# Walking aid for weak knees: product brief

**Who and why**
- Buyers are rehabilitation clinics, which lend the suit to patients who can stand but tire or buckle at the knee.
- Product: a wearable exoskeleton for both legs, with powered knees and free, unpowered hips.
- Volume: 150 suits a year.

**Help at each knee**
- 16.5 N m peak, for rising from a chair; at least 5 N m lasting.
- Follows a swinging leg at 500 deg/s.
- Bends from straight to at least 105 deg.
- No more than 100 N on any one place on the leg at peak torque.

**Fit**
- One medium size first: hip to knee 400 to 460 mm, set without tools.
- Hips free from 15 deg back to 95 deg forward, and 20 deg outward.
- Follows bowed legs and knock knees, 8 deg either way.
- Worn over trousers with the patient's own shoes; nothing under the foot.
- The seated wearer fits between armrests 510 mm apart.
- At most 5 kg, ready to wear.

**Energy**
- Two hours on one battery at a mean draw of 18 W.
- The battery is changed without tools.

**Safety**
- Without power the knees still swing.
- Limits of knee travel must not depend on electronics.
- The wearer can cut the drive by hand.
- Moving gaps must not catch fingers or cloth.
- No outside surface too hot to touch.
- IEC 60601-1 and IEC 80601-2-78 apply.

**Use and care**
- Light rain, sweat and grit.
- Textiles come off for washing between patients.
- Clinic technicians can replace electronics without opening greased parts.

**Cost**
- Works cost of USD 6,000 a suit, with tooling spread over three years.
- Processes and suppliers are open.

**Design reasoning**

## Where 16.5 N m presses on a leg

The torque has to enter the leg as pairs of forces, and the 100 N limit sets their spacing. A short calf shell with pads 100 mm apart would press with 16.5 / 0.1 = 165 N. I put one band 120 mm below the knee and one at 306 mm, which gives 16.5 / 0.186 = 89 N.

On the thigh, a plain knee brace with two straps 150 mm apart would press with 110 N, and it would slide down. I run a strut up to a hip wrap instead. The cuff sits 92 mm above the knee, so on the shortest thigh, 390 mm, the force is 16.5 / 0.298 = 55 N. I load the thigh stay with 85 N to be on the safe side. The strut also hangs the weight from the pelvis, as nothing may stand under the foot.

## Fifteen to one, and still free to swing

An unpowered knee must swing, so the gearing has to run backward easily. The motor's magnet ring weighs 35 g at a radius of about 29 mm. Through 15:1 it feels like 0.0065 kg m² at the knee; through 50:1 the same ring would feel like 0.072. I choose 15:1 and a flat outer-rotor motor of 0.45 N m lasting and 1.25 N m peak. At 88% efficiency the knee gets 5.9 and 16.5 N m. There is no brake.

Stacking motor and gears on the knee axis would make the thickest place thicker. I put the motor 65 mm up the thigh. A planetary stage (18, 36 and 90 teeth) gives 6:1, and spur gears of 24 and 60 teeth give 2.5:1. Meshed directly, those two would stand 42 mm apart. But the ring gear, 25.5 mm in radius, and the output arm's disc, 34.5 mm, lie at the same height and need 60 mm. A 23-tooth idler brings the distance to 65.

At peak torque the output teeth carry 16.5 / 0.03 = 550 N. On an 8 mm face of module 1, with a form factor of 0.33, that is about 210 MPa of bending. The flanks must also resist wear for life on one greasing, so these gears are case-hardened 16MnCr5. The idler is pushed the same way by both neighbours, so its axle takes 1,100 N. It is hardened and held in both case and lid. Two 25 mm ball bearings carry the output, one inside the gear and one above it.

Case, lid and motor plate are milled from 7075. At 300 of each a year, a casting tool would not pay, and the bearing posts need machining anyway. The cost aim makes me draw all three to fit either leg; case and lid are symmetric about the thigh's middle. The output arm is handed because of its stop lug.

That lug runs between two metal stops at -2 and 122 deg. With a stop at -5 deg and a soft buffer before it, a fault at peak torque could push the knee 5 deg past straight. So a hard polyurethane buffer takes only the last 2 deg at each end: at 20 N m, 0.5 × 20 × 0.035 = 0.35 J. The rotor's cup adds about 0.0023 kg m² to the ring's 0.0065, so at 570 deg/s they bring 0.5 × 0.0088 × 9.95² = 0.44 J, more than the buffer takes. Should the controller fail on a full battery, the motor can reach 1,850 × 25.2 / 24 = 1,943 rpm, or 13.6 rad/s at the knee. Then the rotor brings 0.5 × 0.0088 × 13.6² = 0.8 J. The metal stops must take what the buffer can't, and the moving shank and leg add to it: that energy has to be worked out, and lug and stops sized for it, before release. A ring closes the slot round the arm, a sprung shutter closes the bay behind the knee, and a fixed blank closes the one in front.

## Hinges that bow but carry torque across

Legs are not straight, so each leg has three fore-and-aft hinges: below the hip, above the knee and below it. They swing freely sideways while knee torque crosses their width, so I make them 44 mm wide on a 6 mm stainless pin. All use the same pin and bushes. Their square fork ends stop them at 10.6 deg; a step at the hip hinge lets the leg swing out by 23.9.

For length, a 30 mm slider runs in a milled rail and a knob clamps it. One N m by hand on an M5 screw gives about 1,000 N, and a single face at a friction of 0.15 then holds 150 N. A round telescoping tube would need a separate key against turning.

## Plastic for shape, metal for force

The shells, housing covers and hip plates are moulded ABS. Printing would save tools, but strap loads would pull on its layers and the surface is harder to wipe clean. With 89 N of strap pull spread over 42 mm of the shin's 48 mm strap bar, the moment is 44.5 × (24 - 10.5) = 600 N mm. On 2.4 × 11.75 mm that makes 11 MPa, against about 42 at yield. To limit tooling I keep slides few and drill cross holes in jigs.

The shin shell alone is too soft, so a 4 mm 7075 stay is bonded inside it. Laser cutting and rolling suit the number. Where it starts down the front it is about 45 mm wide: 89 N × 146 mm over 120 mm³ is about 110 MPa. Where it wraps round from the side I estimate about 215 MPa, still to be tested. Its three M5 screws clamp it metal on metal to the shank's tongue. Firm foam fills the space round the stay, so the liner lies evenly.

## Energy, heat and wires

Six lithium cells give 22.2 V × 1.8 Ah = 40 Wh, or 2.2 hours at 18 W. The pack rides at the front of the right hip, tilted 33 deg to make room for the seated thigh. Pressing a latch frees it; it slides 19 mm and lifts off.

A leg that is braked hard returns up to 16.5 N m × 9.95 rad/s × 0.88 = 144 W. A diode keeps this out of the battery, and a 4.7 ohm resistor on the motor plate burns it: 26² / 4.7 = 144 W. Its 150 W rating holds only with its case at 25 °C, so how long a burst it stands on a warm plate has to be worked out. Motor heat goes through plate and lid into the case, and a thermistor lets the controller turn the help down.

One four-core cable goes to each leg, between foam pads in the belt and then in a wave inside the sleeve that pays out the 80 mm of adjustment. Motor, driver and both encoders are fixed to the thigh's side of the joint, so no cable crosses the knee.

## Building it and opening it again

Gears go into the case and are greased, and the lid closes on dowels. Planets, output arm and motor follow, then boards and covers. The strut is pinned to this module, then the shin, and the cuff is screwed on. The wrap is sewn complete before hip pivots and dock are screwed to it, and the legs are pinned to the pivots. With the cuff and the knee cap off, four more screws release the motor cover and the driver board on its own tray, while the gears stay closed. Legs and dock unscrew for washing, and the belt's liner peels off to free the cables.

## Against the brief

**Help.** Peak torque comes to 16.5 N m with nothing in hand, and as the 88% is assumed, it isn't shown: the gears' losses must be measured, and a shortfall needs a stronger motor. Lasting torque is 5.9 by the motor's rating, but held without a break it would warm the case by an estimated 25 K, and the thermistor may turn it down: to be tested. The peak doesn't come at full speed: 1.25 N m at 149 rad/s is 186 W, and a leg's supply gives 22.2 × 6 = 133 W. 500 deg/s is met at 22.2 V: the motor reaches 1,850 × 22.2 / 24 = 1,711 rpm and needs 1,250. Six cells at 3 V give 18 V, so the motor is wound for 1,250 × 24 / 18 = 1,667 rpm at 24 V and a tenth more for losses in leads and driver, or about 1,850. Those losses are a guess, so the speed on a nearly empty battery is to be tested; if it falls short, the winding must be faster still. A winding for 1,500 rpm would reach 500 deg/s only down to about 22 V. The faster one costs 23% more motor current, or 9 × 1.23 = 11 A at peak, and each phase has two contacts of 6.5 A. The controller drives the knee at no more than 570 deg/s and keeps braking within the resistor's 144 W. The knee bends freely from 0 to 120 deg: met. Force on the leg is to be tested: it comes to 89 N on the shin and 85 N as the thigh's design load, but a loose calf strap or wrap shifts load to the other places.

**Fit.** Thighs of 390 to 470 mm are met without tools; shorter wearers need a shorter sleeve. The hip joints move from -20 to 110 deg and 23.9 outward, and the hinges beside the knee follow 10.6 deg either way: met, except that 95 deg forward is missed on the right. There the dock's lower edge stands only 60 mm above the hip pivot, and a raised thigh of 520 mm girth, 520 / 6.28 = 83 mm in radius, will press on it. The dock must move up or round the belt; how far has to be worked out on a seated wearer. Own shoes and trousers: met. Width is 356 + 2 × 50 = 456 mm: met. My mass budget is 3.65 kg, and adding up the detailed pieces comes nearer 4.15. Both meet 5 kg; the first suit must be weighed.

**Energy.** Two hours is met when new, but a pack that has lost a tenth of its capacity only just reaches it, and an older one misses. Either the cells must grow or clinics must replace packs at that point; I have yet to ask the buyer which. Changing it without tools is met.

**Safety.** Travel limits are mechanical: met once lug and stops are sized for the blow, though a fault at peak torque can push the knee joint up to 2 deg past straight. As the ankle band gives an estimated 11 mm at 306 mm, or 2 deg, the leg itself should then stop about straight. That and the hard buffer's blow on lug and gears have to be tested, the blow also with the 0.8 J of a runaway motor and what the moving leg adds. A button on the dock cuts both legs' supply: met. Free swing without power, finger gaps, surface temperature and both standards are to be tested.

**Care.** Rain, sweat and grit are to be tested. Washing is met, with tools (how the straps' leather tabs stand it is to be tested), and so is replacing the boards, which all lie outside the greased rooms.

**Cost.** Not costed: pieces, assembly and moulds, these spread over 450 suits, must be added up against USD 6,000 before release. Shared parts, milled metal, laser-cut stays and moulds with few slides serve it. Choosing moulds over printing at 150 suits a year does not; I prefer them for strength and surface, but the choice stays open until that sum is in.

Also open: the ankle band gives by an estimated 11 mm at peak torque, and needs a thicker stay if wearers feel the help lag; some moulded faces may sink slightly over thick places, which must then be cored out.

The model that follows doesn't yet have the new dock position. I hold back its release for that, for the sizing of lug and stops, and for the cost sum.

design.py (build123d, millimetres) builds the pieces and their assembly, and ends with product, the parts list, where each made piece names the folder of its shop programs. Its other words: bodies: what moves as one, the first standing still; joins: how the copies of a body hold; joints: a tree, each at 0 in the pose drawn; stops: copies that meet at the end of a range; couples: gears, screws, belts and cables; followers: pushed along until they touch; springs: their two ends; cables: drawn only; order: each copy with the way it comes from, and how far; show: about six seconds of the product at work; stands: false if it is held, hung or bolted down; bends: pressed aside as the other moves; limbs: a latch, tab or flap that bends as part of its piece; yearly: how many are made in a year; spec: the ratings, loads, sizes and flows of such a product; drives: what moves each axis; tolerances: datums, sizes and fits that matter, by piece. Part 1 of 5:

FILE: design.py
"""Wearable knee exoskeleton for both legs: a hip wrap with battery dock, passive hip struts, powered knees, cuffs."""
import functools
import math

from build123d import *


# ---- Pose: the wearer sits
HIP_AT = (-411, 0, 398.6)
HIP_WIDTH = 356  # between the struts' inner faces
RECLINE = 24
THIGH_DROP = {"right": 4, "left": 10}
HIP_BEND = {leg: 90 - RECLINE - drop for leg, drop in THIGH_DROP.items()}
KNEE_BEND = {"right": 77, "left": 113}

# ---- Axes. On a leg, x runs down the limb from the knee, y across it and z outward from the knee module's inner face
THIGH = 410
HIP_RANGE = (-20, 110)
KNEE_RANGE = (0, 120)
KNEE_STOPS = (-2, 122)  # metal meets metal; a buffer takes the last BUFFER_SWING before each
THIGH_RANGE = (-20, 60)  # thighs of 390 to 470; to shorten, the hinge goes into the sleeve
HIP_HINGE_X, HIP_HINGE_Z = -372, 10
THIGH_HINGE_X, THIGH_HINGE_Z = -150, 6
SHANK_HINGE_X, SHANK_HINGE_Z = 50, 21.5

# ---- The three hinges of a leg are alike; the square ends of the fork are their stops
HINGE_HALF, KNUCKLE_HALF, FORK_HALF = 22, 11, 12.1
LUG, LUG_STOP, FORK_ROOT = 6, 7, 8.5
ABDUCTION_STEP, KNUCKLE_ROUND = 1, 5
PIN_D, PIN_PLAY, PIN_HEAD_D, PIN_HEAD_H = 6, 0.03, 9, 2.5
CLIP_GROOVE, CLIP_D, CLIP_T = 4, 9, 0.7  # DIN 6799
HINGE_BUSH = (6, 8, 6, 12, 1)  # bore, outside, length, flange, its thickness
LEAD_IN = 0.4

# ---- Screws: ISO metric
PITCH = {2: 0.4, 2.5: 0.45, 3: 0.5, 4: 0.7, 5: 0.8}
CLEAR = {2: 2.2, 2.5: 2.9, 3: 3.4, 4: 4.5, 5: 5.5}
SUNK_HEAD = 2.24  # ISO 10642, in diameters
DOWEL_D = 3
INSERT_D, SMALL_INSERT_D, INSERT_L, SHORT_INSERT_L = 4, 3, 4, 3
WALL, SEAM, RIB_T = 2, 0.3, 1.4
CORNER_R, ROOT_R = 1, 0.6  # inside a moulding: between walls, and at the foot of a boss or rib
DRAFT_ANGLE = 1
DRAFT, LEAST_DRAFT, SHUT_OFF = [math.tan(math.radians(a)) for a in (DRAFT_ANGLE, 0.6, 3)]  # walls; ribs, bores and slides; notches, where steel shuts on steel


def polar(r, angles, x=0):
    return [(x + r * math.cos(math.radians(a)), r * math.sin(math.radians(a))) for a in angles]


def pairs(*points):
    return [(x, side * y) for x, y in points for side in (1, -1)]


# ---- Knee module, outside
HALF, MODULE_END, MODULE_CORNER = 38, -141, 28
LOBE_NOSE, LOBE_CORNER, LOBE_TOP, LOBE_CROWN, LOBE_EDGE = -18, 23, 50, (300, 2400), 4.5
LOBE_WALL = 1.8
CAP_Z, CAP_TOP, CAP_TAIL, CAP_CROWN, CAP_EDGE = 28, 43.5, 56, (260, 300), 6
CAP_COLLAR, CAP_COLLAR_TOP = 10, 45
CAP_SCREW, CAP_SEAT, CAP_POST, CAP_THREAD = (22, 0), 40.4, 38, 7
CAP_PEGS, PEG_D, PEG_SOCKET = pairs((-4, 20)), 3, (6, 31)  # socket: across, top
TUNNEL_TOP = 37
BAY = 25.2  # the fork's room at full bend, from the arm's middle

# ---- A sprung shutter closes the bay behind the knee, and the fork pushes it back; a blank closes the bay in front
SHUTTER_Y, SHUTTER_Z, SHUTTER_NOSE, SHUTTER_TIP = (33.9, 35.7), (13.4, 27.8), -25, 0.6
SHUTTER_TAB, SHUTTER_TAB_HALF, SHUTTER_TRAVEL, SHUTTER_COILS = (-59, -57), 4.3, 23.5, 11
SHUTTER_NOTCH = [(-1, 5.8), (2.4, 5.8), (4.4, 4.2)]  # clears the hinge's clip and pin: from the nose, half height
SHUTTER_MIDDLE = sum(SHUTTER_Z) / 2
SHUTTER_WAY, SHUTTER_FLOOR = (33.6, 36.3), 13.2
CHANNEL_END, CHANNEL_WALL, CHANNEL_Y, SHUTTER_SPRING_Y = -88.5, 1.5, 27.6, 32.2
SHUTTER_SPRING = (0.45, 7.2, SHUTTER_TAB[0] - CHANNEL_END, 35)  # wire, outside, length with the shutter shut, free length
BLANK_X, BLANK_Y, BLANK_WALL = (-52.5, -12), 31, 1.4

# ---- Gearing, 6:1 planetary and 2.5:1 spur
# Greased for life with a rust-inhibited PAO lithium EP grease, NLGI 2 (DIN 51825 KPHC2K-40): 2 g on the spur gears, 1 g on the planets, and the idler's needles packed full
SPUR_M, OUTPUT_TEETH, IDLER_TEETH, PINION_TEETH = 1, 60, 23, 24
FINE_M, SUN_TEETH, PLANET_TEETH, RING_TEETH = 0.5, 18, 36, 90
BACKLASH = 0.04
RATIO = OUTPUT_TEETH / PINION_TEETH * (1 + RING_TEETH / SUN_TEETH)
IDLER_X = -SPUR_M * (OUTPUT_TEETH + IDLER_TEETH) / 2
MOTOR_X = IDLER_X - SPUR_M * (IDLER_TEETH + PINION_TEETH) / 2
KNEE_AXIS, IDLER_AXIS, MOTOR_AXIS = [(0, 0)], [(IDLER_X, 0)], [(MOTOR_X, 0)]
CENTRE = [(0, 0)]
ORBIT, PLANET_ANGLES = FINE_M * (SUN_TEETH + PLANET_TEETH) / 2, (0, 120, 240)
SPUR_Z, PINION_Z, FINE_Z = (3, 11), (2.5, 11.5), (21.8, 26.8)
RING_D, RING_EAR, RING_EARS = 51, 2.6, (160, -160)
SQUARE, SQUARE_R, SQUARE_PRESS, SQUARE_TOP = 12, 2.1, 0.03, 20.4
RETAINER_D, RETAINER_Z, RETAINER_BOSS, RETAINER_THREAD = 16, 20.5, (8, 18.8), 6.5  # its boss: across, down to
CARRIER_D, CARRIER_Z = 36, (18.3, 21.3)
SLIP = 0.04

# ---- Bearings: bore, outside, width, and their heights. The ball bearings have two contact seals (2RS)
KNEE_BEARING, KNEE_BEARING_Z = (25, 37, 7), (3, 14)  # 6805
CARRIER_BEARING, CARRIER_BEARING_Z = (15, 24, 5), 12  # 6802
PINION_BEARING, PINION_BEARING_Z = (8, 16, 5), 3  # 688
PLANET_BEARING = (5, 11, 5)  # 685
ROTOR_BEARING, ROTOR_FLANGE, ROTOR_BEARING_Z = (5, 10, 4), (11.6, 0.8), (28, 34)  # MF105
NEEDLE_BEARING_BORE = 8  # shaft diameter, inside the needles
NEEDLE_BEARING_OD = 12  # outside diameter, once pressed in
NEEDLE_BEARING_L = 8  # width
NEEDLE_BEARING_NEEDLE = 1.5  # needle diameter
NEEDLE_BEARING_N = 15  # needles
NEEDLE_BEARING_WALL = 0.5  # cup wall
AXLE_Z, AXLE_L, AXLE_FOOT_D, AXLE_PRESS, AXLE_BOSS = 0.8, 16, 16, 0.03, (20, 2.6)  # its boss: across, top
THRUST_WASHER = (8.2, 18, 1)
# Each ball bearing has one tight ring, which leaves it its inner clearance, and one that slides
RING_PRESS, LIGHT_PRESS, RING_SLIP, NEEDLE_PRESS = 0.006, 0.003, 0.01, 0.015  # knee and pinion bearings, the other inner rings, sliding rings, the drawn cup's N6 bore
RING_BOND = 0.02  # the planets' bearings are set in retaining compound, and not pressed at all
KNEE_JOURNAL, CARRIER_JOURNAL = KNEE_BEARING[0] + RING_PRESS, CARRIER_BEARING[0] + LIGHT_PRESS
END_PLAY = 0.15

# ---- Gear case, lid and motor plate
FLOOR, CASE_TOP, LID_TOP, TRACK_Z, RIM_TOP = 2, 12, 14, 16, 22
BULKHEAD_X, CASE_WALL = -84, 1.6
FLOOR_WEB, FLOOR_RING = 1.2, ((19, 31), -150, 150)  # the floor is thinner beside the line of the axles
FLOOR_POCKET = [(-31, 14), (-31, 35), (-66, 35), (-66, 23), (-48, 23), (-48, 14)]
LID_SCREWS = polar(34.5, (45, -45, 125, -125)) + pairs((-72, 31), (-136.6, 10))
LID_DOWELS, CASE_DOWEL_DEPTH = [(34.5, 0), (BULKHEAD_X, 0)], 4
COVER_SCREWS = pairs((-96, 32.5), (-127.5, 27))
CASE_BOSSES = [(3.8, polar(35.5, (0, 45, -45))), (5, pairs((-96, 34.5), (-138.5, 10), (-128.8, 28.6)))]
CASE_RIBS, CASE_RIB_W = LID_SCREWS[2:6], 5.6  # from these screws out to the wall
CUFF_SCREWS, CUFF_THREAD = pairs((-53, 18), (BULKHEAD_X, 18)), 6.5
KNEE_BOSS_D, TOWER_D, CHAMBER_D, CHAMBER_Z = 44, 55, 47, 17.9
WINDOW_X, WINDOW_HALF, WINDOW_BAYS = (-131, -97), 27, (-120, -101, 34)  # bays: from, to, half width
LID_POCKET, STOP_POCKET, LID_POCKET_TOP = [(-68, 25), (-68, 32), (-51.5, 32), (-47, 25)], ((24, 35), 73, 117), 14.5  # in the lid's underside
TRACK_POCKETS, TRACK_WEB = [((24, 31.5), -69, 69), ((24, 35), 131, 229)], 13.3
PLATE_Z, PLATE_WEB, PLATE_D, PLATE_THREAD, PLATE_INSET = (28, 30), 29, 66, 5, 2.4
WINDING_ROOM_D = 52.6
PLATE_FRAME = [(27, 4), (7, 14), (-0.5, 14), (-0.5, 23.5), (-7.5, 23.5), (-7.5, 14), (-27, 14), (-49, 34.6), (-72, 34.6), (-92, 27)]  # where it has its full thickness
PLATE_TAIL = [(-102, 14), (-102, -10.2), (-116, -10.2, 1), (-116, -30.4, 1), (-100, -30.4, 1), (-100, -27, 1.6)]  # under the rear posts and the resistor
BEARING_HUB_D, BEARING_HUB_Z = 14, 30
PLATE_R, PLATE_ANGLES = 33.6, (68, -68, 135, -135)
PLATE_SCREWS = polar(PLATE_R, PLATE_ANGLES, MOTOR_X)
FENCES, FENCE_TOP = [(42, 58), (88, 118)], 36
RAIL_POST, RAIL_POST_D, ROTOR_RAIL = (31, 15.5), 5, (7.5, 2)  # two rails over the rotor: a post from the motor's axis; the rail's width and thickness
RAIL_POSTS = pairs(*[(MOTOR_X + end * RAIL_POST[0], RAIL_POST[1]) for end in (1, -1)])

# ---- Seals against rain, sweat and grit. Case, lid and motor plate meet with anaerobic flange sealant
LIP_SEAL, LIP_SEAL_Z, LIP_SEAL_BOSS, LIP_GRIP = (10, 14, 3), 28.5, 16.4, 0.2  # G 10x14x3
FELT, FELT_Z, FELT_GROOVE_D = (39.4, 45.4, 2), 20.8, 46  # bore, outside, thickness: squeezed by 15%
BEAD = 1.5

# ---- Output hub, arm and stops
HUB_WEB_D, HUB_WEB_TOP, PILOT_D, PILOT_TOP = 42, 12.5, 12, 26
HOLDER_D, HOLDER_TOP = 10, 31.8
HUB_SCREWS, HUB_DOWELS, HUB_THREAD = polar(9.25, range(30, 360, 60)), polar(9.25, (0, 180)), 6
ARM_Z, ARM_D, ARM_SEAT, ARM_WEB = (22.5, 27.5), 69, 25.5, 23.7
SHROUD_D = 76
STOP_R, STOP_LUG_ANGLE, STOP_BLOCK_ANGLE, STOP_H = (23.7, 34.3), 10, 27, 6
BUFFER_SWING, STOP_PAD, PAD_FOOT = 2, (6.6, 8.5, 6), (10, 2)  # pad: width, depth in its pocket, height; foot: width, length
PAD_MOUTH, PAD_PLAY = (8.4, 2), 0.2  # width, length
STOP_LUG, STOP_FACE = sum(KNEE_STOPS) / 2, (KNEE_STOPS[1] - KNEE_STOPS[0]) / 2 + STOP_LUG_ANGLE

# ---- Motor and encoders
STATOR_BORE, STATOR_D, STACK_Z, WINDING_Z = 28, 54, (31.5, 40.5), (29.6, 42.4)
MAGNET_RING = (54.6, 60, 31, 41)  # bore, outside, from, to
CUP_D, CUP_WEB, CUP_HUB_D, CUP_SEAT_D, CUP_SEAT_Z, CUP_PRESS = 62, (43, 44.2), 21, 12, (39.3, 42.8), 0.04
CUP_VENTS, CUP_VENT_D = polar(20, range(0, 360, 60)), 13
SHAFT_FLAT, SHAFT_FLAT_END, SUN_HUB_D = 2, 28.3, 6.4
MAGNET_D, MAGNET_H = 6, 2.5  # magnetised across the diameter
ENCODER_T, MOTOR_ENCODER_Z, KNEE_ENCODER_Z = 1, 45, 34
MOTOR_ENCODER, MOTOR_ENCODER_HOLES = (-45, 38, 10), pairs((-34, 7)) + [(34.5, 0)]  # from, to, half width
KNEE_ENCODER, KNEE_ENCODER_HOLES = (-14, 8, 14), pairs((0, 11.5))
ENCODER_THREAD = 4
BOARD_T, DRIVER_Z = 1.6, 5
DRIVER_OUTLINE = [(-89, 28.5), (-120.5, 28.5), (-131.5, 17.5), (-131.5, -17.5), (-120.5, -28.5), (-89, -28.5)]
DRIVER_SCREWS = [(-117.5, 24.5), (-117.5, -24.5), (-93, 9)]
LEG_SOCKET, MOTOR_SOCKET, ENCODER_SOCKETS, SOCKET_INSET = (-123.5, 0), (-119, -12.4), [(-126.5, 10), (-106.5, 24.2)], 3.4
THERMAL_PAD, PAD_SQUEEZE = (-102.5, -14.5, 16, 26), 0.5  # middle, size
TRAY_X, TRAY_T, TRAY_RIM, TRAY_PAD_D = (-133.7, -86.6), 1.6, 1.3, 6
TRAY_OPENING, LEDGE_TOP = [(-88.5, 29.4), (-120.5, 29.4), (-131.8, 18.1), (-131.8, -18.1), (-120.5, -29.4), (-88.5, -29.4)], 3
GASKET_W, GASKET_T = 2, 1  # squeezed by 30%
RESISTOR, RESISTOR_HOLE, RESISTOR_LEGS, RESISTOR_AT = (15.8, 20, 4.8), 5.1, 10.2, (-108, -25.2)  # TO-247, placed by its hole
RESISTOR_NUT = (3, 5.5, 2.4)  # thread, across flats, height

# ---- Plugs, as far as they stand out of their sockets, and the sockets' depths
LEG_PLUG, MOTOR_PLUG, ENCODER_PLUG, BUTTON_PLUG, POWER_PLUG = (8, 6, 8), (5.5, 13, 7), (7, 2.6, 2), (3, 2.6, 2), (10, 1.8, 2)
TALL_SOCKET, LOW_SOCKET, FLAT_SOCKET = 7.1, 2.9, 4.2
MOTOR_PITCH, POWER_PITCH, PLUG_NOSE, PLUG_SHOULDER = 2.5, 2, 1.3, 1.1

# ---- Thigh strut
SLEEVE_X, SLEEVE_HALF, SLEEVE_CORNER = (-365, -164), 32, (15, 20)
SLEEVE_SEAM, SLEEVE_TOP, SLEEVE_EDGE, SLEEVE_WALL = 7, 24, 6, 1.6
PANEL_X, PANEL_HALF, PANEL_TOP = (-328, -176), 22, 26
KNOB_X, KNOB_D, KNOB_Z, KNOB_WING, KNOB_TURN = -198, 37, (23, 28), 36, -48
KNOB_HUB_D = 14
SLIDER_HALF, SLIDER_Z, SLIDER_END, SLOT_W = 15, (7, 12), -296, 5.4
RAIL_HALF, RAIL_TOP, RAIL_END, RAIL_RELIEF = 17.5, 14, -188, (-352, -222)
RAIL_WINDOWS, SLIDER_FLUTES = [(-238, 0), (-300, 0)], (8.8, 7.4, 3.6)  # flutes: off the middle, wide, deep
SLEEVE_MOUTH = (-184, 25, 13.5)  # takes the thigh's hinge with its pin: back, half width, top
SLEEVE_SCREWS = pairs((-212, 23), (-343, 8))
CLAMP_PLATE, CLAMP_Z, CLAMP_HEAD, CLAMP_WASHER = (12, 29.6), 2, (8, 12), (5.3, 10, 1)
CLAMP_THREAD_END = SLIDER_Z[0] + 1.5
HIP_ARM_Z, HIP_CAP_D, HIP_CAP_Z = (7, 13), 40, (13.8, 18)
HIP_ARM_POCKET = (14.5, 26.5, 18, 4)  # from, to, half width, deep
HIP_BUSH, HIP_BOSS_TOP, HIP_AXLE_FOOT = (18, 20, 6, 26, 1), 6, 4
HIP_SCREWS, HIP_THREAD = polar(5.4, (60, 180, 300)), 7.5
HIP_HUB = (21, 26, 1.5)  # across, flange, its thickness
HIP_STOP_R, HIP_STOP_PIN, HIP_WASHER_T = 16.2, (5, 16), 0.5
CABLE_D, GUARD_D, GUARD_Z, GUARD_FLANGE, GUARD_SQUEEZE = 4.5, 6.4, (-4, 14), (7.8, 1.5), 0.4
HIP_GUARD_X = -360
HIP_CABLE, CABLE_Z = (-25.5, 17), 18.5
CABLE_WAVE = [(-314, -25.5), (-314, 25), (-282, 25), (-282, -25), (-250, -25), (-226, -12), (-196, -12), (-181, 0)]

# ---- Shank link and tongue
LINK_WAIST, LINK_END, LINK_END_HALF = 65, 84, 16
LINK_SCREWS = [(66, 0), (78, 0)]
LINK_RELIEF = (3.5, 5.5)  # the shoulder's corners pass cover and lid at full bend: along, across
TONGUE_X, TONGUE_HALF, TONGUE_Z = (61, 140), 11, (15.5, 20.5)
SHELL_SCREWS, SHELL_SCREW_D, TONGUE_FOOT = [(104 + 15 * k, 0) for k in range(3)], 5, (96, 10.5)  # foot: from x, down to z

# ---- Cuffs. A run lists straights (a length) and arcs (radius, degrees)
SHELL_T, LINER_T, LINER_RIM, STRAP_W, STRAP_T, STRAP_SLOT = 2.4, 5, 8, 42, 1.5, (4.5, 48)
UNDERLAY_T, UNDERLAY_PLAY, UNDERLAY_MOUTH = 4, 0.8, [(86, 85), (130, 85), (130, 141), (86, 141)]  # its mouth clears the tongue
STRAP_TURN, STRAP_LAP = 2.35, STRAP_T + 0.1
SHIN_FRONT, SHIN_SIDE = 77, 15.3
SHIN_BANDS = {"upper": (87, 153), "lower": (274, 338)}
# The bands' ends stand open by 3 degrees
SHIN_RUNS = {"upper": [(48, -50), 6, (96, -37), 40], "lower": [(48, -50), 6, (42, -37), 75]}  # each band is curved one way only
SHIN_WINGS = {"upper": (-112, 142), "lower": (-92, 119)}  # inner and outer end, along the run
SHIN_SPINE, SHIN_WINDOW, SLOT_EDGE = 42, (161, 274), 14
SHIN_PADS = {"upper": (-15, 22.5), "lower": (6.5, 9)}  # back, top
PAD_L, PAD_W, SHIN_RIB, RIB_HALF, RIB_H = 44, 46, (108, 316), 13, 4
PAD_RIM, PAD_COVER_T = 1.5, 1.5  # the pad's face is a cover within its seam
PAD_RIB_PITCH, PAD_FLOOR_RISE = 12, 2
RIB_HOLLOW, RIB_WEBS, RIB_WEB_PITCH = 8, 250, 6  # half width of the front rib's hollow; start and pitch of two webs under the stay's end
RIM_BEVEL, BED_BEVEL = math.tan(math.radians(15)), 3  # the shells' rims face inward, and the stay's bed runs out in a ramp
SHELL_GATE = (6, 1.7)  # wide, deep
SEAT_DEPTH, SEAT_FLANK, SEAT_RIBS = 15, 2.5, pairs((0, 7))  # a buckle's seat spreads by its flank over its depth
SEAT_RAMP = 2  # the draft of the seat's far flank
ANKLE_HOLLOW, ANKLE_POCKETS = 3, (4, 11.5)  # the ankle's seat is hollow up to here, and has pockets beyond: count, pitch
STRAP_BENDS = {"upper": (2, 46), "lower": (9, 26), "thigh": (12, 68)}  # straight from the slot, then the limb's radius
SHIN_BUCKLES = {"upper": -48, "lower": -56}
STRAP_TAILS, TAB_L = {"upper": (28, 20), "lower": (33, (5, -30), 13), "thigh": (48, 22, (71, -40), 11)}, 9  # the thigh strap lets out to a girth of 520
CUFF_AHEAD, CUFF_BEHIND = [38, (68, -165), 10], [24, (20, -75), 30]
CUFF_BAND, CUFF_WING = (62, 122), (-23.5, 48, 8)
CUFF_ENDS, CUFF_DRAW = (-72, 156), 12  # it ends just past the thigh's front, and leaves its mould at this angle to its flat
CUFF_LEDGE = (-118, -34, 3, 3)  # along the knee module's front: from, to, wide, high
STAY_T, STAY_PLAY, BOND = {"shin": 4, "thigh": 2}, 0.8, 0.15
STAY_FACE = {"shin": SHELL_T + BOND, "thigh": 1.5}  # under the shell's face
STAY_OUTLINES = {"shin": [(121, 97), (121, 141), (24, 154, 34), (5, 312, 4), (-5, 312, 4), (-22, 155, 50), (38, 106, 50)],
                 "thigh": [(-40, 74), (-26, 70), (-26, 45), (30, 45), (42, 66), (76, 70), (150, 84), (150, 100), (76, 114), (30, 114), (-40, 98)]}
STAY_CORNER, CUFF_SPACER_W = 6, 8  # where a corner gives no radius of its own
SHELL_SCREW_Z = 8.05  # the heads stand 0.5 proud under the liner, so that their holes keep a land
THIGH_STRAP_X, THIGH_BUCKLE = -92, 102
BUCKLE, BUCKLE_SEAT, BUCKLE_SCREWS, BUCKLE_BAR = (36, 50, 4, 13), 3.5, pairs((0, 14)), (29, 4.5)

# ---- Hip wrap: x forward and y up from the right hip pivot, z outward
HIP_PLATE_Z, SEAT_BAND_T, PANEL_T = -2, 3, 2
SEAT_SIDE, SEAT_R = 100, 70
CABLE_CLIP, CLIP_HALF = (-114, 42), 5
HIP_POCKET_R, HIP_POCKETS, HIP_POCKET_SPAN, HIP_PIN_BOSS = (12.8, 21.5), 6, 54, 8.5  # in the boss, with ribs between them
HIP_SLACK = [(-84, 0, 6), (-60, 22, 10), (-34, -18, 15)]  # a wave of cable that the hip draws out at full bend
STITCH_D, STITCH_EDGE, STITCH_HOLES, HIP_ACCESS_D = 2, 4.5, 36, 21
HIP_PLATE_OUTLINE = [(30, -34), (30, 30), (-70, 56), (-152, 58), (-136, 14), (-60, -14)]
SEAT_BAND_OUTLINE = [(36, -41), (36, 35), (-69, 63), (-160, 66), (-148, 8), (-61, -21)]
PANEL_RUN = [66, (20, -24), 44, (20, 24), 44]  # the cloth is bent one way only and does not drape
PANEL_OUTLINE = [(-108, -8), (38, -44), (54, 22), (73, 78), (40, 154), (-108, 154)]
BINDING_W, BINDING_T, BINDING_FROM = 5, 1, 0
BELT_Y, BELT_W, BELT_SIDE, BELT_R, BELT_TURN, BELT_FLAT = 139, 38, (-92, -14), 60, 56, 64
# Three pads inside the belt leave a channel for the legs' cables, open upward at the dock and downward behind each hip; a liner closes it
BELT_PAD_T, BELT_LINER_T, BELT_PADDED, CABLE_WAY = 5, 3, (-470, 228), 10

# ---- Battery dock: x across, y up along it, z away from the wearer
DOCK_TILT, DOCK_OFFSET = 33, (-20.3, 29.3)  # it stands off the belt to clear the seated wearer's thigh: up and out from the belt's middle
HANGER_CHEEK, HANGER_RAIL, HANGER_Y, HANGER_WINDOW = (14, 16.4), (26.5, 3), (-25, 15.8), 22  # cheek: from and to x; rail: out to x, thickness
HANGER_STITCHES = [(x, 7 * k) for x in (-29, 29) for k in range(-2, 3)]
DOCK_HALF, DOCK_Y, DOCK_CORNER, DOCK_SEAM, DECK = 39, (-70, 40), 5, 12, 14
BLOCK_Y, BLOCK_TOP, BLOCK_SHOULDER = -46.5, 34, 12
DOVETAIL, DOVETAIL_HEAD, DOVETAIL_H, DOVETAIL_END = 15, 1.4, 2.7, 26  # at its far end
DOVETAIL_NECK, DOVETAIL_TAPER, DOVETAIL_TRACK = 0.8, math.tan(math.radians(0.8)), 6  # it grows toward the block; a track slopes down beside each flank
DOVETAIL_LUG = 18  # the rail is two lugs, so that the battery lifts off once it has slid by their length
DOCK_SCREWS, HANGER_SCREWS = [(x, y) for x in (-33, 33) for y in (-64, 34)], [(x, y) for x in (-22, 22) for y in (-20, 12)]
MAIN_BOARD, MAIN_Z = (-59, 10, 36.5), 4.2  # from, to, half width
MAIN_SCREWS = [(-22, -55), (31, -55), (-31, 5), (31, 5)]
USB_Y, BUTTON_Y, BUTTON, LAMP_PITCH = -34, -53, (12, 3.6), 4
SWITCH_Y, BUTTON_T, BUTTON_PIP, BUTTON_RELIEF = BUTTON_Y + 3.5, 1.2, 2.4, 1.1
LAMP_WINDOW = (2.4, 0.4)  # high, deep
LAMPS, LAMP_X, LAMP_Z, BUTTON_Z, CHARGE_LAMP = [BUTTON_Y + k * LAMP_PITCH for k in (-1, 0, 1)], -30.5, 10.2, 6.2, (-16, 26)
DOCK_POST, DOCK_CABLES, DOCK_CABLE_Z, DOCK_CABLE_WAY = 7, {"right": -4, "left": -22}, 7.3, (-1, 1, 0)
DOCK_SOCKETS, BATTERY_INLET, STOP_SOCKET = {"right": (10, 5.3), "left": (-10, 5.3)}, (19, -54.3), (-13, -52)
GLAND_HALF, GLAND_END, DOCK_BOSS_D = 4.7, 5, 7.4
STOP_BUTTON = (-22, 21, 8)  # x, z, hole
BATTERY, BATTERY_CORNER, BATTERY_Z, BATTERY_SEAM = (88, 92), 16, 14.3, 29.9
BATTERY_CROWN = [(40.5, 0), (43.3, 2.4), (45.1, 6.5), (46.3, 11.5), (47.1, 17), (47.6, 22.5), (48, 28)]  # height, inset
BATTERY_SCREWS = [(x, y) for x in (-30, 30) for y in (-37, 37)]
BATTERY_WALL, BATTERY_GROOVE, BATTERY_LIP = 2.5, 0.5, (0.2, 1.2, 2.5)  # lip: play, thickness, height
CELLS, CELLS_Z = (76, 64, 21), 18.9  # six cells of 7 x 38 x 60 and their board
CELL_PAD = (50, 40, 7)  # soft foam on the cells' middle; their edges have room to swell by 13%
CONTACT, CONTACT_AT, CONTACT_PINS = (10.2, 5.2), (21, 23), [(-2.5, 0), (2.5, 0)]  # XT30
CONTACT_NOSE, SHROUD_L, SOCKET_L = (8.6, 3.6, 5.6), 9.4, 4.6
CONTACT_LEAD_IN, CONTACT_WALL, CONTACT_BED = 0.5, 1.5, {"battery": 0.15, "dock": 0.6}
LATCH_HALF, LATCH_PIN, LATCH_FLOOR, LATCH_SWING, SPRING_Y = 11, (-59, 27.3), 23, 18, -65.5
LATCH_SEAM_Y, BLOCK_SEAM = -52, 0.5
LATCH_PIN_L, LATCH_PIN_SEAT, LATCH_EYE, TROUGH_WALL = 30, 2.1, 2.2, 2.5
KEEPER_HALF, KEEPER_Z, KEEPER_TOOTH = 8, (23.5, 26.5), (-52.5, -49.8, 28)
LATCH_SPRING = (0.5, 4.5, 9, 12)  # wire, outside, fitted and free length


# ======== Features that many pieces share
UP = (Align.CENTER, Align.CENTER, Align.MIN)


def level(z):
    return Plane.XY.offset(z)


def posts(points, d, z0, z1, mode=Mode.ADD):
    with Locations(*[(x, y, min(z0, z1)) for x, y in points]):
        Cylinder(d / 2, abs(z1 - z0), align=UP, mode=mode)


def holes(points, d, z0, z1):
    posts(points, d, z0, z1, Mode.SUBTRACT)


def block(x, y, z, mode=Mode.ADD):
    with Locations((sum(x) / 2, sum(y) / 2, sum(z) / 2)):
        Box(abs(x[1] - x[0]), abs(y[1] - y[0]), abs(z[1] - z[0]), mode=mode)


def cross_hole(at, way, d, length):
    with Locations(Plane(at, z_dir=way)):
        Cylinder(d / 2, length, mode=Mode.SUBTRACT)


def sinks(points, d, z, way):
    """90 degree cones, d across at z; way is +1 or -1, into the piece."""
    with Locations(*[Plane((x, y, z), z_dir=(0, 0, way)) for x, y in points]):
        Cone(d / 2, d / 2 - min(0.3 * d, 2.6), min(0.3 * d, 2.6), align=UP, mode=Mode.SUBTRACT)


def seats(points, d, mouth, floor):
    """Bores with a lead-in chamfer."""
    holes(points, d, mouth, floor)
    with Locations(*[Plane((x, y, mouth), z_dir=(0, 0, floor - mouth)) for x, y in points]):
        Cone(d / 2 + LEAD_IN, d / 2, LEAD_IN, align=UP, mode=Mode.SUBTRACT)


def spigots(points, d, root, tip):
    """Round posts with a lead-in chamfer."""
    neck = tip - math.copysign(LEAD_IN, tip - root)
    posts(points, d, root, neck)
    with Locations(*[Plane((x, y, neck), z_dir=(0, 0, tip - root)) for x, y in points]):
        Cone(d / 2, d / 2 - LEAD_IN, LEAD_IN, align=UP)


def tapped(points, d, mouth, depth):
    """Blind threads; the core hole goes two pitches further. A negative depth goes down."""
    holes(points, d, mouth, mouth + depth)
    holes(points, d - PITCH[d], mouth, mouth + depth + math.copysign(2 * PITCH[d], depth))


def sunk_holes(points, d, head, far):
    holes(points, CLEAR[d], head, far)
    sinks(points, SUNK_HEAD * d, head, math.copysign(1, far - head))


def guard_slot(at, to_seam):
    """The cable is laid in through a slot from the seam, which lies along the plane's x. The room for its guard's flange is open to the seam too."""
    flange = GUARD_FLANGE[0] / 2 + 0.1
    with Locations(at * Rot(0, 90, 0)):
        for half, ends, floor in ((CABLE_D / 2, (-GUARD_Z[1], 1 - GUARD_Z[0]), GUARD_SQUEEZE - CABLE_D / 2), (flange, (-GUARD_Z[0], 4 - GUARD_Z[0]), -flange)):
            tapered(ends, (-half, half), (floor, to_seam), Mode.SUBTRACT, -LEAST_DRAFT)


def guard_hole(at):
    """The guard is drawn into it up to its flange."""
    with Locations(at):
        holes(CENTRE, GUARD_D - GUARD_SQUEEZE, GUARD_Z[0] - 1, GUARD_Z[1])


def turned(profile):
    """Revolves a list of (diameter, z) about z."""
    revolve(Face(Wire.make_polygon([(d / 2, 0, z) for d, z in profile])), Axis.Z)


def blend(sketch, radius):
    """Rounds each sharp corner of the sketch that is being drawn."""
    def sharp(v):
        a, b = [e.tangent_at(0 if (e @ 0 - v.center()).length < 1e-4 else 1) for e in sketch.edges() if min((e @ t - v.center()).length for t in (0, 1)) < 1e-4 for _ in range(1 + e.is_closed)][:2]
        return a.cross(b).length > 0.02
    fillet([v for v in sketch.vertices() if sharp(v)], radius)


def outline(points, radius):
    """A polygon with rounded corners; a point's third number is a radius of its own."""
    with BuildSketch(mode=Mode.PRIVATE) as s:
        add(Face(Wire.make_polygon([point[:2] for point in points])))
        for x, y, *own in points:
            fillet(s.vertices().sort_by_distance((x, y, 0))[0], own[0] if own else radius)
    return s.sketch


def plan(x0, x1, half, r0, r1, inset=0):
    """A bar along x with corner radius r0 at x0 and r1 at x1."""
    x0, x1, half, r0, r1 = x0 + inset, x1 - inset, half - inset, r0 - inset, r1 - inset
    with BuildSketch(mode=Mode.PRIVATE) as s:
        with BuildLine():
            for x, r, way in ((x0, r0, 1), (x1, r1, -1)):
                if r < half:
                    Line((x, r - half), (x, half - r))
                    RadiusArc((x, half - r), (x + way * r, half), way * r)
                    RadiusArc((x, r - half), (x + way * r, -half), -way * r)
                else:
                    ThreePointArc((x + way * r, half), (x, 0), (x + way * r, -half))
            for y in (half, -half):
                Line((x0 + r0, y), (x1 - r1, y))
        make_face()
    return s.sketch


def sector(radii, a0, a1, x=0):
    with BuildSketch(mode=Mode.PRIVATE) as s:
        with BuildLine():
            inner, outer = [CenterArc((x, 0), r, a0, a1 - a0) for r in radii]
            Line(inner @ 0, outer @ 0)
            Line(inner @ 1, outer @ 1)
        make_face()
    return s.sketch


def drafted(shape, z0, z1, inset=0, mode=Mode.ADD):
    """An upright body whose plan, shape(inset), narrows toward z1."""
    loft([level(z) * shape(inset + DRAFT * abs(z - z0)) for z in (z0, z1)], ruled=True, mode=mode)


def upright(sketch, z0, z1, mode=Mode.ADD):
    """A sketch that is extruded with draft: true to size at z0, and narrower toward z1."""
    with BuildPart(mode=Mode.PRIVATE) as p:
        extrude(level(z0) * sketch, z1 - z0, dir=(0, 0, 1))
        draft(p.faces().filter_by(Axis.Z, reverse=True), level(z0), math.copysign(DRAFT_ANGLE, z1 - z0))
    add(p.part, mode=mode)


def pins(points, d, z0, z1, mode=Mode.ADD):
    """Drafted rounds, d across at z0 and wider toward z1 (narrower if d is negative)."""
    with Locations(*[Pos(x, y, z0) * Rot(180 * (z1 < z0), 0, -90) for x, y in points]):
        Cone(abs(d) / 2, abs(d / 2 + LEAST_DRAFT * abs(z1 - z0)), abs(z1 - z0), align=UP, mode=mode)


def tapered(x, y, z, mode=Mode.ADD, slope=DRAFT):
    """A drafted block, true to size at z[0] and narrower toward z[1] (wider if slope is negative)."""
    wide, long, high = [abs(b - a) for a, b in (x, y, z)]
    less = slope * high
    with Locations(Pos(sum(x) / 2, sum(y) / 2, sum(z) / 2) * Rot(math.copysign(90, z[1] - z[0]), 0, 0)):
        Wedge(wide, high, long, less, less, wide - less, long - less, mode=mode)


def round_roots(part, z, radius=ROOT_R):
    """Rounds the feet of the bosses and ribs that stand free on the floor at z."""
    floor = part.faces().filter_by(Axis.Z).filter_by_position(Axis.Z, z - 0.01, z + 0.01).sort_by(SortBy.AREA)[-1]
    fillet([edge for wire in floor.inner_wires() for edge in wire.edges()], radius)


def cored_holes(points, d, head, far):
    """Drafted holes for countersunk screws."""
    pins(points, CLEAR[d], head, far, Mode.SUBTRACT)
    sinks(points, SUNK_HEAD * d, head, math.copysign(1, far - head))


def crowned(shape, z0, top, middle, crown, edge, inset=0):
    """A cover's body: drafted sides, a top that is curved across and along, and a rounded edge."""
    across, along = crown[0] - inset, crown[1] - inset
    with BuildPart(mode=Mode.PRIVATE) as p:
        with BuildSketch(Plane.YZ.offset(middle)) as s:
            with BuildLine():
                arc = CenterArc((0, top - inset - across), across, 75, 30)
                Polyline(arc @ 0, ((arc @ 0).X, -20), ((arc @ 1).X, -20), arc @ 1)
            make_face()
        axis = Axis((middle, 0, top - inset - along), (0, 1, 0))
        swing = math.degrees(85 / along)
        revolve(s.sketch.rotate(axis, -swing), axis, 2 * swing)
        drafted(shape, z0, top + 1, inset, Mode.INTERSECT)
        fillet(p.faces().sort_by(Axis.Z)[-1].edges(), edge - inset)
    return p.part


def teeth(module, count, tip=1.0, root=1.25, thinner=BACKLASH):
    """The outline of a 20 degree involute gear with a tooth on +x."""
    pitch, pressure = module * count / 2, math.radians(20)
    base, top, bottom = pitch * math.cos(pressure), pitch + tip * module, pitch - root * module
    start = max(base, bottom)

    def point(r, k, side):
        roll = math.acos(min(base / r, 1))
        half = (math.pi * module / 2 - thinner) / (2 * pitch) + math.tan(pressure) - pressure - math.tan(roll) + roll
        return polar(r, [360 * k / count + side * math.degrees(half)])[0]

    edges = []
    for k in range(count):
        for side in (-1, 1):
            edges.append(Edge.make_three_point_arc(*[point(r, k, side) for r in (start, (start + top) / 2, top)]))
            if start > bottom:
                edges.append(Edge.make_line(point(bottom, k, side), point(start, k, side)))
        edges.append(Edge.make_three_point_arc(point(top, k, -1), point(top, k, 0), point(top, k, 1)))
        edges.append(Edge.make_line(point(bottom, k, 1), point(bottom, k + 1, -1)))
    return Face(Wire(edges))


def tip_d(module, count):
    return module * (count + 2)


def hobbed(module, count, z):
    """Cuts the tooth gaps into a turned blank."""
    gaps = Face(Wire.make_circle(tip_d(module, count) / 2 + 1), [teeth(module, count, tip=1.1).outer_wire()])
    extrude(level(z[0]) * gaps, z[1] - z[0], dir=(0, 0, 1), mode=Mode.SUBTRACT)


def eye(radius, over=25):
    """The steps of a webbing's end that goes round a bar and is sewn back on itself."""
    r, angle = abs(radius), math.radians(over)
    return [(r, math.copysign(180 + over, radius)), (2 * r * math.cos(angle) - STRAP_LAP) / math.sin(angle), (r, math.copysign(over, -radius)), 12]


class Run:
    """The line that a sheet is bent along, in the XZ plane. It leaves its start toward +x; u is the length along it, lift the height over it."""

    def __init__(self, ahead, behind=(), start=(0, 0), heading=0):
        self.legs = []  # u at the start, length, curvature, x, z, heading
        for steps, way in ((behind, -1), (ahead, 1)):
            u, state = 0, (*start, heading)
            for step in steps:
                length, bend = (step[0] * math.radians(abs(step[1])), math.copysign(1 / step[0], step[1])) if isinstance(step, tuple) else (step, 0)
                after = self.walk(*state, bend, way * length)
                self.legs.append((min(u, u + way * length), length, bend, *(state if way > 0 else after)))
                u, state = u + way * length, after
        self.legs.sort()
        k = len(behind)
        if k and self.legs[k - 1][2] == self.legs[k][2]:
            first, second = self.legs[k - 1], self.legs.pop(k)
            self.legs[k - 1] = (first[0], first[1] + second[1], *first[2:])
        self.ends = self.legs[0][0], self.legs[-1][0] + self.legs[-1][1]

    @staticmethod
    def walk(x, z, heading, bend, length):
        if not bend:
            return x + length * math.cos(heading), z + length * math.sin(heading), heading
        to = heading + bend * length
        return x + (math.sin(to) - math.sin(heading)) / bend, z - (math.cos(to) - math.cos(heading)) / bend, to

    @classmethod
    def round(cls, tail, *wheels):
        """A strap drawn taut round (centre, radius) wheels; a negative radius turns it clockwise. Its tail is (degrees on the first wheel, the steps of its free end)."""
        spans = []
        for (a, ra), (b, rb) in zip(wheels, wheels[1:]):
            gap = b - a
            spans.append((math.atan2(gap.Z, gap.X) - math.asin((rb - ra) / gap.length), math.sqrt(gap.length ** 2 - (rb - ra) ** 2)))
        steps = [spans[0][1]]
        for (_, r), (before, _), (after, length) in zip(wheels[1:], spans, spans[1:]):
            steps += [(abs(r), math.degrees(after - before) % math.copysign(360, r)), length]
        (centre, first), last, heading = wheels[0], wheels[-1][1], spans[0][0]
        start = centre.X + first * math.sin(heading), centre.Z - first * math.cos(heading)
        return cls(steps + eye(last), [(abs(first), math.copysign(tail[0], first)), *tail[1:]], start, heading)

    def plane(self, u, y=0, lift=0):
        u0, _, bend, *state = max((leg for leg in self.legs if leg[0] <= u), default=self.legs[0])
        x, z, heading = self.walk(*state, bend, u - u0)
        out = Vector(-math.sin(heading), 0, math.cos(heading))
        return Plane(Vector(x, y, z) + out * lift, x_dir=(out.Z, 0, -out.X), z_dir=out)

    def at(self, u, y=0, lift=0):
        return self.plane(u, y, lift).origin

    def band(self, y0, y1, lifts):
        """The bent sheet at an even width."""
        edges = [Edge.make_line(*[self.at(u, y0, lift) for lift in lifts]) for u in self.ends]
        for u, length, bend, *_ in self.legs:
            for lift in lifts:
                a, m, b = [self.at(u + t * length, y0, lift) for t in (0, 0.5, 1)]
                edges.append(Edge.make_three_point_arc(a, m, b) if bend else Edge.make_line(a, b))
        return Solid.extrude(Face(Wire(edges)), (0, y1 - y0, 0))

    def wrap(self, flat, lifts, bevel=0):
        """A flat pattern, drawn in (u, y), bent along the run. Its edges stay square to the sheet, or go in by bevel for each mm under its outer face."""
        walls = []
        for edge in flat.face().outer_wire().edges():
            span, inward = edge.bounding_box(), 90 if flat.face().is_inside(edge @ 0.5 + (edge % 0.5).rotate(Axis.Z, 90) * SEAM) else -90
            crossings = [p for leg in self.legs if span.min.X + 0.01 < leg[0] < span.max.X - 0.01 for p in edge.find_intersection_points(Edge.make_line((leg[0], -999), (leg[0], 999)))]
            marks = sorted([0, 1, *map(edge.param_at_point, crossings)])
            for t0, t1 in zip(marks, marks[1:]):
                rails, steps = [], [t0 + (t1 - t0) * k / 16 for k in range(17)]
                for lift in (lifts[0] - 0.5, lifts[1] + 0.5):
                    points = [edge @ t + (edge % t).rotate(Axis.Z, inward) * bevel * (lifts[1] - lift) for t in steps]
                    rails.append(Edge.make_spline([self.at(p.X, p.Y, lift) for p in points], parameters=list(range(17))))
                walls.append(Face.make_surface_from_curves(*rails))
        span = flat.bounding_box()
        parts = self.band(span.min.Y - 5, span.max.Y + 5, lifts).split(Shell(walls), keep=Keep.ALL)
        return min(parts, key=lambda part: part.bounding_box().size.Y)


def other_hand(part):
    with BuildPart() as p:
        add(part)
        mirror(about=Plane.XZ, mode=Mode.REPLACE)
    return p.part


# ======== Knee module: covers
def module_plan(inset=0):
    return plan(MODULE_END, HALF, HALF, MODULE_CORNER, HALF, inset)


def lobe_plan(inset=0):
    return plan(MODULE_END, LOBE_NOSE, HALF, MODULE_CORNER, LOBE_CORNER, inset)


def bay_plan(inset=0):
    """All that lies on the knee's side of the fork at full bend, for either leg."""
    angle = math.radians(180 - KNEE_STOPS[1])
    tip, far = -(BAY - inset) / math.sin(angle), HALF + 10
    back = tip - far / math.tan(angle)
    return Face(Wire.make_polygon([(tip, 0), (back, -far), (far, -far), (far, far), (back, far)]))


def cap_plan(inset=0):
    with BuildSketch(mode=Mode.PRIVATE) as s:
        Ellipse(CAP_TAIL - inset, HALF - inset)
        split(bisect_by=Plane.YZ, keep=Keep.BOTTOM)
        with BuildLine():
            nose = CenterArc((0, 0), HALF - inset, -90, 180)
            Line(nose @ 0, nose @ 1)
        make_face()
    return s.sketch


@functools.cache
def lobe(inset=0):
    return crowned(lobe_plan, LID_TOP, LOBE_TOP, (MODULE_END + LOBE_NOSE) / 2, LOBE_CROWN, LOBE_EDGE, inset)


def make_motor_cover():
    notch = (GUARD_D - GUARD_SQUEEZE) / 2
    with BuildPart(mode=Mode.PRIVATE) as room:
        add(lobe(LOBE_WALL))
        split(bisect_by=Plane.XZ)
        pins(COVER_SCREWS, 8, LID_TOP, LOBE_TOP, Mode.SUBTRACT)
        mirror(about=Plane.XZ)
    with BuildPart() as p:
        add(lobe())
        add(room.part, mode=Mode.SUBTRACT)
        drafted(bay_plan, LID_TOP, CAP_Z, -0.3, Mode.SUBTRACT)
        drafted(cap_plan, CAP_Z, TUNNEL_TOP, WALL, Mode.SUBTRACT)  # way to the knee encoder
        holes(COVER_SCREWS, INSERT_D, LID_TOP, LID_TOP + INSERT_L)
        pins(COVER_SCREWS, -INSERT_D, LID_TOP + INSERT_L, LOBE_TOP - 6.5, Mode.SUBTRACT)
        with BuildSketch(Plane.YZ.offset(MODULE_END)) as s:
            Polygon((-notch - 0.4, LID_TOP), (notch + 0.4, LID_TOP), (notch, CABLE_Z), (-notch, CABLE_Z), align=None)
            with Locations((0, CABLE_Z)):
                Circle(notch)
        extrude(amount=2 * WALL, mode=Mode.SUBTRACT)
    return p.part

@functools.cache
def cap_form():
    with BuildPart(mode=Mode.PRIVATE) as collar:  # the face sweeps up to the motor cover
        loft([level(CAP_TOP - 9) * lobe_plan(-CAP_COLLAR - 14), level(CAP_COLLAR_TOP + 1) * lobe_plan(-1.5)])
        add(crowned(cap_plan, CAP_Z, CAP_COLLAR_TOP + 1.5, LOBE_NOSE, (160, 300), CAP_EDGE + 1, 1), mode=Mode.INTERSECT)
    with BuildPart() as p:
        add(crowned(cap_plan, CAP_Z, CAP_TOP, 0, CAP_CROWN, CAP_EDGE))
        add(collar.part)
        pins([CAP_SCREW], 7.5, CAP_SEAT, LOBE_TOP, Mode.SUBTRACT)
    return p.part


def cap_room(inset=WALL):
    return crowned(cap_plan, CAP_Z, CAP_TOP, 0, CAP_CROWN, CAP_EDGE, inset)


def make_knee_cap():
    with BuildPart(mode=Mode.PRIVATE) as room:
        add(cap_room())
        pins([CAP_SCREW], 11, CAP_POST, CAP_TOP, Mode.SUBTRACT)
        pins(CAP_PEGS, PEG_D, PLATE_WEB, CAP_TOP, Mode.SUBTRACT)
    with BuildPart() as p:
        add(cap_form())
        add(room.part, mode=Mode.SUBTRACT)
        drafted(lobe_plan, LID_TOP, LOBE_TOP, -SEAM, Mode.SUBTRACT)
        holes([CAP_SCREW], CLEAR[3], CAP_POST, CAP_SEAT)
    return p.part


def floor_plan(inset=PLATE_INSET):
    """The floor that the motor plate gives both covers, back to the ends of the shutter's channels."""
    with BuildSketch(mode=Mode.PRIVATE) as s:
        add([lobe_plan(inset), cap_plan(inset)])
        split(bisect_by=Plane.YZ.offset(CHANNEL_END - CHANNEL_WALL))
    return s.sketch


def make_cover_seal():
    """One bead round the motor plate's edge, down the channels' end walls, and inside the seam between the covers."""
    wall, end = LOBE_WALL + DRAFT * (CAP_Z - LID_TOP), CHANNEL_END - CHANNEL_WALL
    with BuildPart(mode=Mode.PRIVATE) as arch:
        add(cap_room(WALL + 0.02))
        add(cap_room(WALL + BEAD), mode=Mode.SUBTRACT)
        drafted(lobe_plan, LID_TOP, LOBE_TOP, -SEAM - BEAD, Mode.INTERSECT)
        drafted(lobe_plan, LID_TOP, LOBE_TOP, LOBE_WALL, Mode.SUBTRACT)
        drafted(lobe_plan, TUNNEL_TOP, LOBE_TOP, DRAFT * (TUNNEL_TOP - LID_TOP), Mode.SUBTRACT)
        split(bisect_by=level(PLATE_WEB + BEAD / 4))
    with BuildPart() as p:
        drafted(lobe_plan, LID_TOP, CAP_Z, LOBE_WALL)
        block((end, CHANNEL_END), (-HALF, HALF), (LID_TOP, CAP_Z), Mode.INTERSECT)
        extrude(level(CAP_Z) * floor_plan(wall), PLATE_WEB + BEAD / 2 - CAP_Z, dir=(0, 0, 1))
        extrude(floor_plan(), PLATE_WEB, dir=(0, 0, 1), mode=Mode.SUBTRACT)
        extrude(floor_plan(PLATE_INSET + BEAD / 2), TUNNEL_TOP, dir=(0, 0, 1), mode=Mode.SUBTRACT)
        add(arch.part)
    return p.part


def shutter_push(bend):
    """How far the fork's flank has pushed the shutter back."""
    angle = math.radians(bend)
    return max(0, (HINGE_HALF - (SHUTTER_Y[0] + SHUTTER_TIP) * math.cos(angle)) / math.sin(angle) + SHUTTER_NOSE) if bend > 90 else 0


def make_bay_shutter():
    """Its bevelled nose lifts a finger out ahead of the fork, and gives way under 3 N. Turned over, it fits the other leg."""
    (inner, outer), (back, front), peg = SHUTTER_Y, SHUTTER_TAB, SHUTTER_SPRING[1] - 2 * SHUTTER_SPRING[0] - 2 * SEAM
    with BuildPart() as p:
        with BuildSketch(level(SHUTTER_Z[0])):
            Polygon((back, inner), (SHUTTER_NOSE, inner), (SHUTTER_NOSE, inner + SHUTTER_TIP), (SHUTTER_NOSE - (outer - inner - SHUTTER_TIP), outer), (back, outer), align=None)
        extrude(amount=SHUTTER_Z[1] - SHUTTER_Z[0])
        with BuildSketch(Plane.XZ):
            Polygon(*[(SHUTTER_NOSE - deep, SHUTTER_MIDDLE + way * half) for way in (1, -1) for deep, half in SHUTTER_NOTCH[::way]], align=None)
        extrude(amount=HALF, both=True, mode=Mode.SUBTRACT)
        with Locations(Plane.ZX):
            tapered((SHUTTER_MIDDLE - SHUTTER_TAB_HALF, SHUTTER_MIDDLE + SHUTTER_TAB_HALF), (back, front), (inner, CHANNEL_Y + 1.6))
        with BuildPart(), Locations(Plane.YZ * Pos(SHUTTER_SPRING_Y, SHUTTER_MIDDLE)):  # a peg of four ribs seats the spring, and ends the stroke
            spigots(CENTRE, peg, back + SEAM, CHANNEL_END + SHUTTER_TRAVEL)
            with GridLocations(peg + RIB_T, peg + RIB_T, 2, 2):
                Box(peg, peg, -2 * CHANNEL_END, mode=Mode.SUBTRACT)
    return p.part


def shutter_spring_length(leg):
    return round(SHUTTER_SPRING[2] - shutter_push(KNEE_BEND[leg]), 2)


def make_right_shutter_spring():
    wire, outside, *_ = SHUTTER_SPRING
    return make_tube(outside - 2 * wire, outside, 0, shutter_spring_length("right"))


def make_left_shutter_spring():
    wire, outside, *_ = SHUTTER_SPRING
    return make_tube(outside - 2 * wire, outside, 0, shutter_spring_length("left"))


def make_bay_blank():
    """Carries the module's front side on from the motor cover to the knee. Turned over, it fits the other leg."""
    high = CAP_Z - SEAM - LID_TOP
    with BuildPart() as p:
        with BuildSketch(level(LID_TOP)):
            add(bay_plan(SEAM))
            with Locations((BLANK_X[0], BLANK_Y)):
                Rectangle(BLANK_X[1] - BLANK_X[0], HALF - BLANK_Y, align=Align.MIN, mode=Mode.INTERSECT)
            Circle(SHROUD_D / 2 + 2 * SEAM, mode=Mode.SUBTRACT)
        extrude(amount=high)
        with Locations(Plane.ZX):
            tapered((LID_TOP, LID_TOP + high), (MOTOR_X, 0), (HALF, 0), Mode.INTERSECT, LEAST_DRAFT)
            tapered((LID_TOP + BLANK_WALL, LID_TOP + high - BLANK_WALL), (MOTOR_X, 0), (HALF - BLANK_WALL, 0), Mode.SUBTRACT, -DRAFT)
    return p.part


# ======== Hinges
def fork(x, z, way, root):
    """Two lugs round a pin at x, z; they point along way from root."""
    with BuildSketch(level(z - LUG), mode=Mode.PRIVATE) as s:
        with Locations(((root + x + way * LUG) / 2, 0)):
            Rectangle(abs(x + way * LUG - root), 2 * HINGE_HALF)
    extrude(s.sketch, 2 * LUG)
    with BuildSketch(level(z - LUG), mode=Mode.PRIVATE) as s:
        with Locations((x + way * (20 - FORK_ROOT), 0)):
            RectangleRounded(40, 2 * FORK_HALF, 2.2)
        with Locations(*pairs((x + way * LUG, FORK_HALF))):
            Rectangle(LEAD_IN, LEAD_IN, rotation=45)
    extrude(s.sketch, 2 * LUG, mode=Mode.SUBTRACT)
    cross_hole((x, 0, z), (0, 1, 0), PIN_D, 2 * HINGE_HALF)


def knuckle(x, z, way, depth=6):
    """The middle of a hinge, on a shoulder that stops the fork."""
    with BuildSketch(level(z - LUG), mode=Mode.PRIVATE) as s:
        with Locations((x - way * (LUG_STOP + depth / 2), 0)):
            Rectangle(depth, 2 * HINGE_HALF)
        with Locations((x - way * 2, 0)):
            RectangleRounded(2 * LUG + 4, 2 * KNUCKLE_HALF, 1)
        fillet([v for v in s.vertices() if abs(v.X - x + way * LUG_STOP) < 0.01 and abs(v.Y) < FORK_HALF], 1.55)
    extrude(s.sketch, 2 * LUG)
    cross_hole((x, 0, z), (0, 1, 0), HINGE_BUSH[1], 2 * HINGE_HALF)


def knuckle_barrel(x, z):
    """Rounds the outer edge of a knuckle that points up the limb, so that it does not rise as the hinge swings."""
    with BuildSketch(Plane.XZ, mode=Mode.PRIVATE) as s:
        with Locations((x - LUG + KNUCKLE_ROUND, z + LUG - KNUCKLE_ROUND)):
            Rectangle(LUG, LUG, align=(Align.MAX, Align.MIN))
            Circle(KNUCKLE_ROUND, mode=Mode.SUBTRACT)
    extrude(s.sketch, HINGE_HALF, both=True, mode=Mode.SUBTRACT)


PIN_GROOVE = -2 * HINGE_HALF - 0.15
PIN_PROFILE = [(0, PIN_GROOVE - 2.3), (PIN_D - 1, PIN_GROOVE - 2.3), (PIN_D - PIN_PLAY, PIN_GROOVE - 1.8), (PIN_D - PIN_PLAY, 0),
               (PIN_HEAD_D, 0), (PIN_HEAD_D, PIN_HEAD_H - 1.2), (PIN_HEAD_D - 3, PIN_HEAD_H), (0, PIN_HEAD_H)]


def make_hinge_pin():
    with BuildPart() as p:
        turned(PIN_PROFILE)
        holes(CENTRE, PIN_HEAD_D, PIN_GROOVE, PIN_GROOVE - CLIP_T - 0.05)
        posts(CENTRE, CLIP_GROOVE, PIN_GROOVE, PIN_GROOVE - CLIP_T - 0.05)
    return p.part


# ======== Hip pivot and thigh strut
HIP_SWING = (HIP_RANGE[1] - HIP_RANGE[0]) / 2
HIP_STOP_ANGLE = sum(HIP_RANGE) / 2 + 90  # the stop pin, from the pelvis's forward line
HIP_AXLE_PROFILE = [(0, HIP_AXLE_FOOT), (HIP_BUSH[0] - 1, HIP_AXLE_FOOT), (HIP_BUSH[0] - 0.06, HIP_AXLE_FOOT + 0.5), (HIP_BUSH[0] - 0.06, HIP_CAP_Z[0]),
                    (HIP_CAP_D, HIP_CAP_Z[0]), (HIP_CAP_D, HIP_CAP_Z[1] - 1), (HIP_CAP_D - 2, HIP_CAP_Z[1]), (0, HIP_CAP_Z[1])]
HIP_PIN_DEPTH = 3.2


def make_hip_axle():
    with BuildPart() as p:
        turned(HIP_AXLE_PROFILE)
        tapped(HIP_SCREWS, 4, HIP_AXLE_FOOT, HIP_THREAD)
        holes([(HIP_STOP_R, 0)], HIP_STOP_PIN[0], HIP_CAP_Z[0], HIP_CAP_Z[0] + HIP_PIN_DEPTH)
    return p.part


HIP_HUB_PROFILE = [(HIP_HUB[0] - 2 * LEAD_IN, HIP_AXLE_FOOT), (HIP_HUB[0], HIP_AXLE_FOOT - LEAD_IN), (HIP_HUB[0], HIP_PLATE_Z + HIP_HUB[2]),
                   (HIP_HUB[1], HIP_PLATE_Z + HIP_HUB[2]), (HIP_HUB[1], HIP_PLATE_Z)]


def make_hip_hub():
    """Bonded into the hip plate, so that the axle's screws clamp metal on metal."""
    with BuildPart() as p:
        turned([(0, HIP_AXLE_FOOT), *HIP_HUB_PROFILE, (0, HIP_PLATE_Z)])
        sunk_holes(HIP_SCREWS, 4, HIP_PLATE_Z, HIP_AXLE_FOOT)
    return p.part


def make_hip_washer():
    with BuildPart() as p:
        posts(CENTRE, HIP_BUSH[3] + 1, 0, HIP_WASHER_T)
        holes(CENTRE, HIP_BUSH[0] + 0.3, 0, HIP_WASHER_T)
    return p.part


def make_hip_arm():
    hinge = THIGH + HIP_HINGE_X
    with BuildPart() as p:
        with BuildSketch(level(HIP_ARM_Z[0])):
            Circle(HINGE_HALF)
            Rectangle(hinge, 2 * HINGE_HALF, align=(Align.MIN, Align.CENTER))
            with BuildLine(mode=Mode.PRIVATE):
                swing = HIP_SWING - math.degrees(0.3 / HIP_STOP_R)
                track = CenterArc((0, 0), HIP_STOP_R, 180 - swing, 2 * swing)
            SlotArc(track, HIP_STOP_PIN[0] + 0.6, mode=Mode.SUBTRACT)  # its ends stop the hip
        extrude(amount=HIP_ARM_Z[1] - HIP_ARM_Z[0])
        fork(hinge, HIP_HINGE_Z, 1, hinge - LUG)
        block((hinge + LUG - ABDUCTION_STEP, hinge + LUG), (-HINGE_HALF, HINGE_HALF), (HIP_ARM_Z[1], HIP_HINGE_Z + LUG), Mode.SUBTRACT)
        extrude(level(HIP_ARM_Z[0]) * plan(*HIP_ARM_POCKET[:3], 5.5, 5.5), HIP_ARM_POCKET[3], dir=(0, 0, 1), mode=Mode.SUBTRACT)
        seats(CENTRE, HIP_BUSH[1], *HIP_ARM_Z)
    return p.part
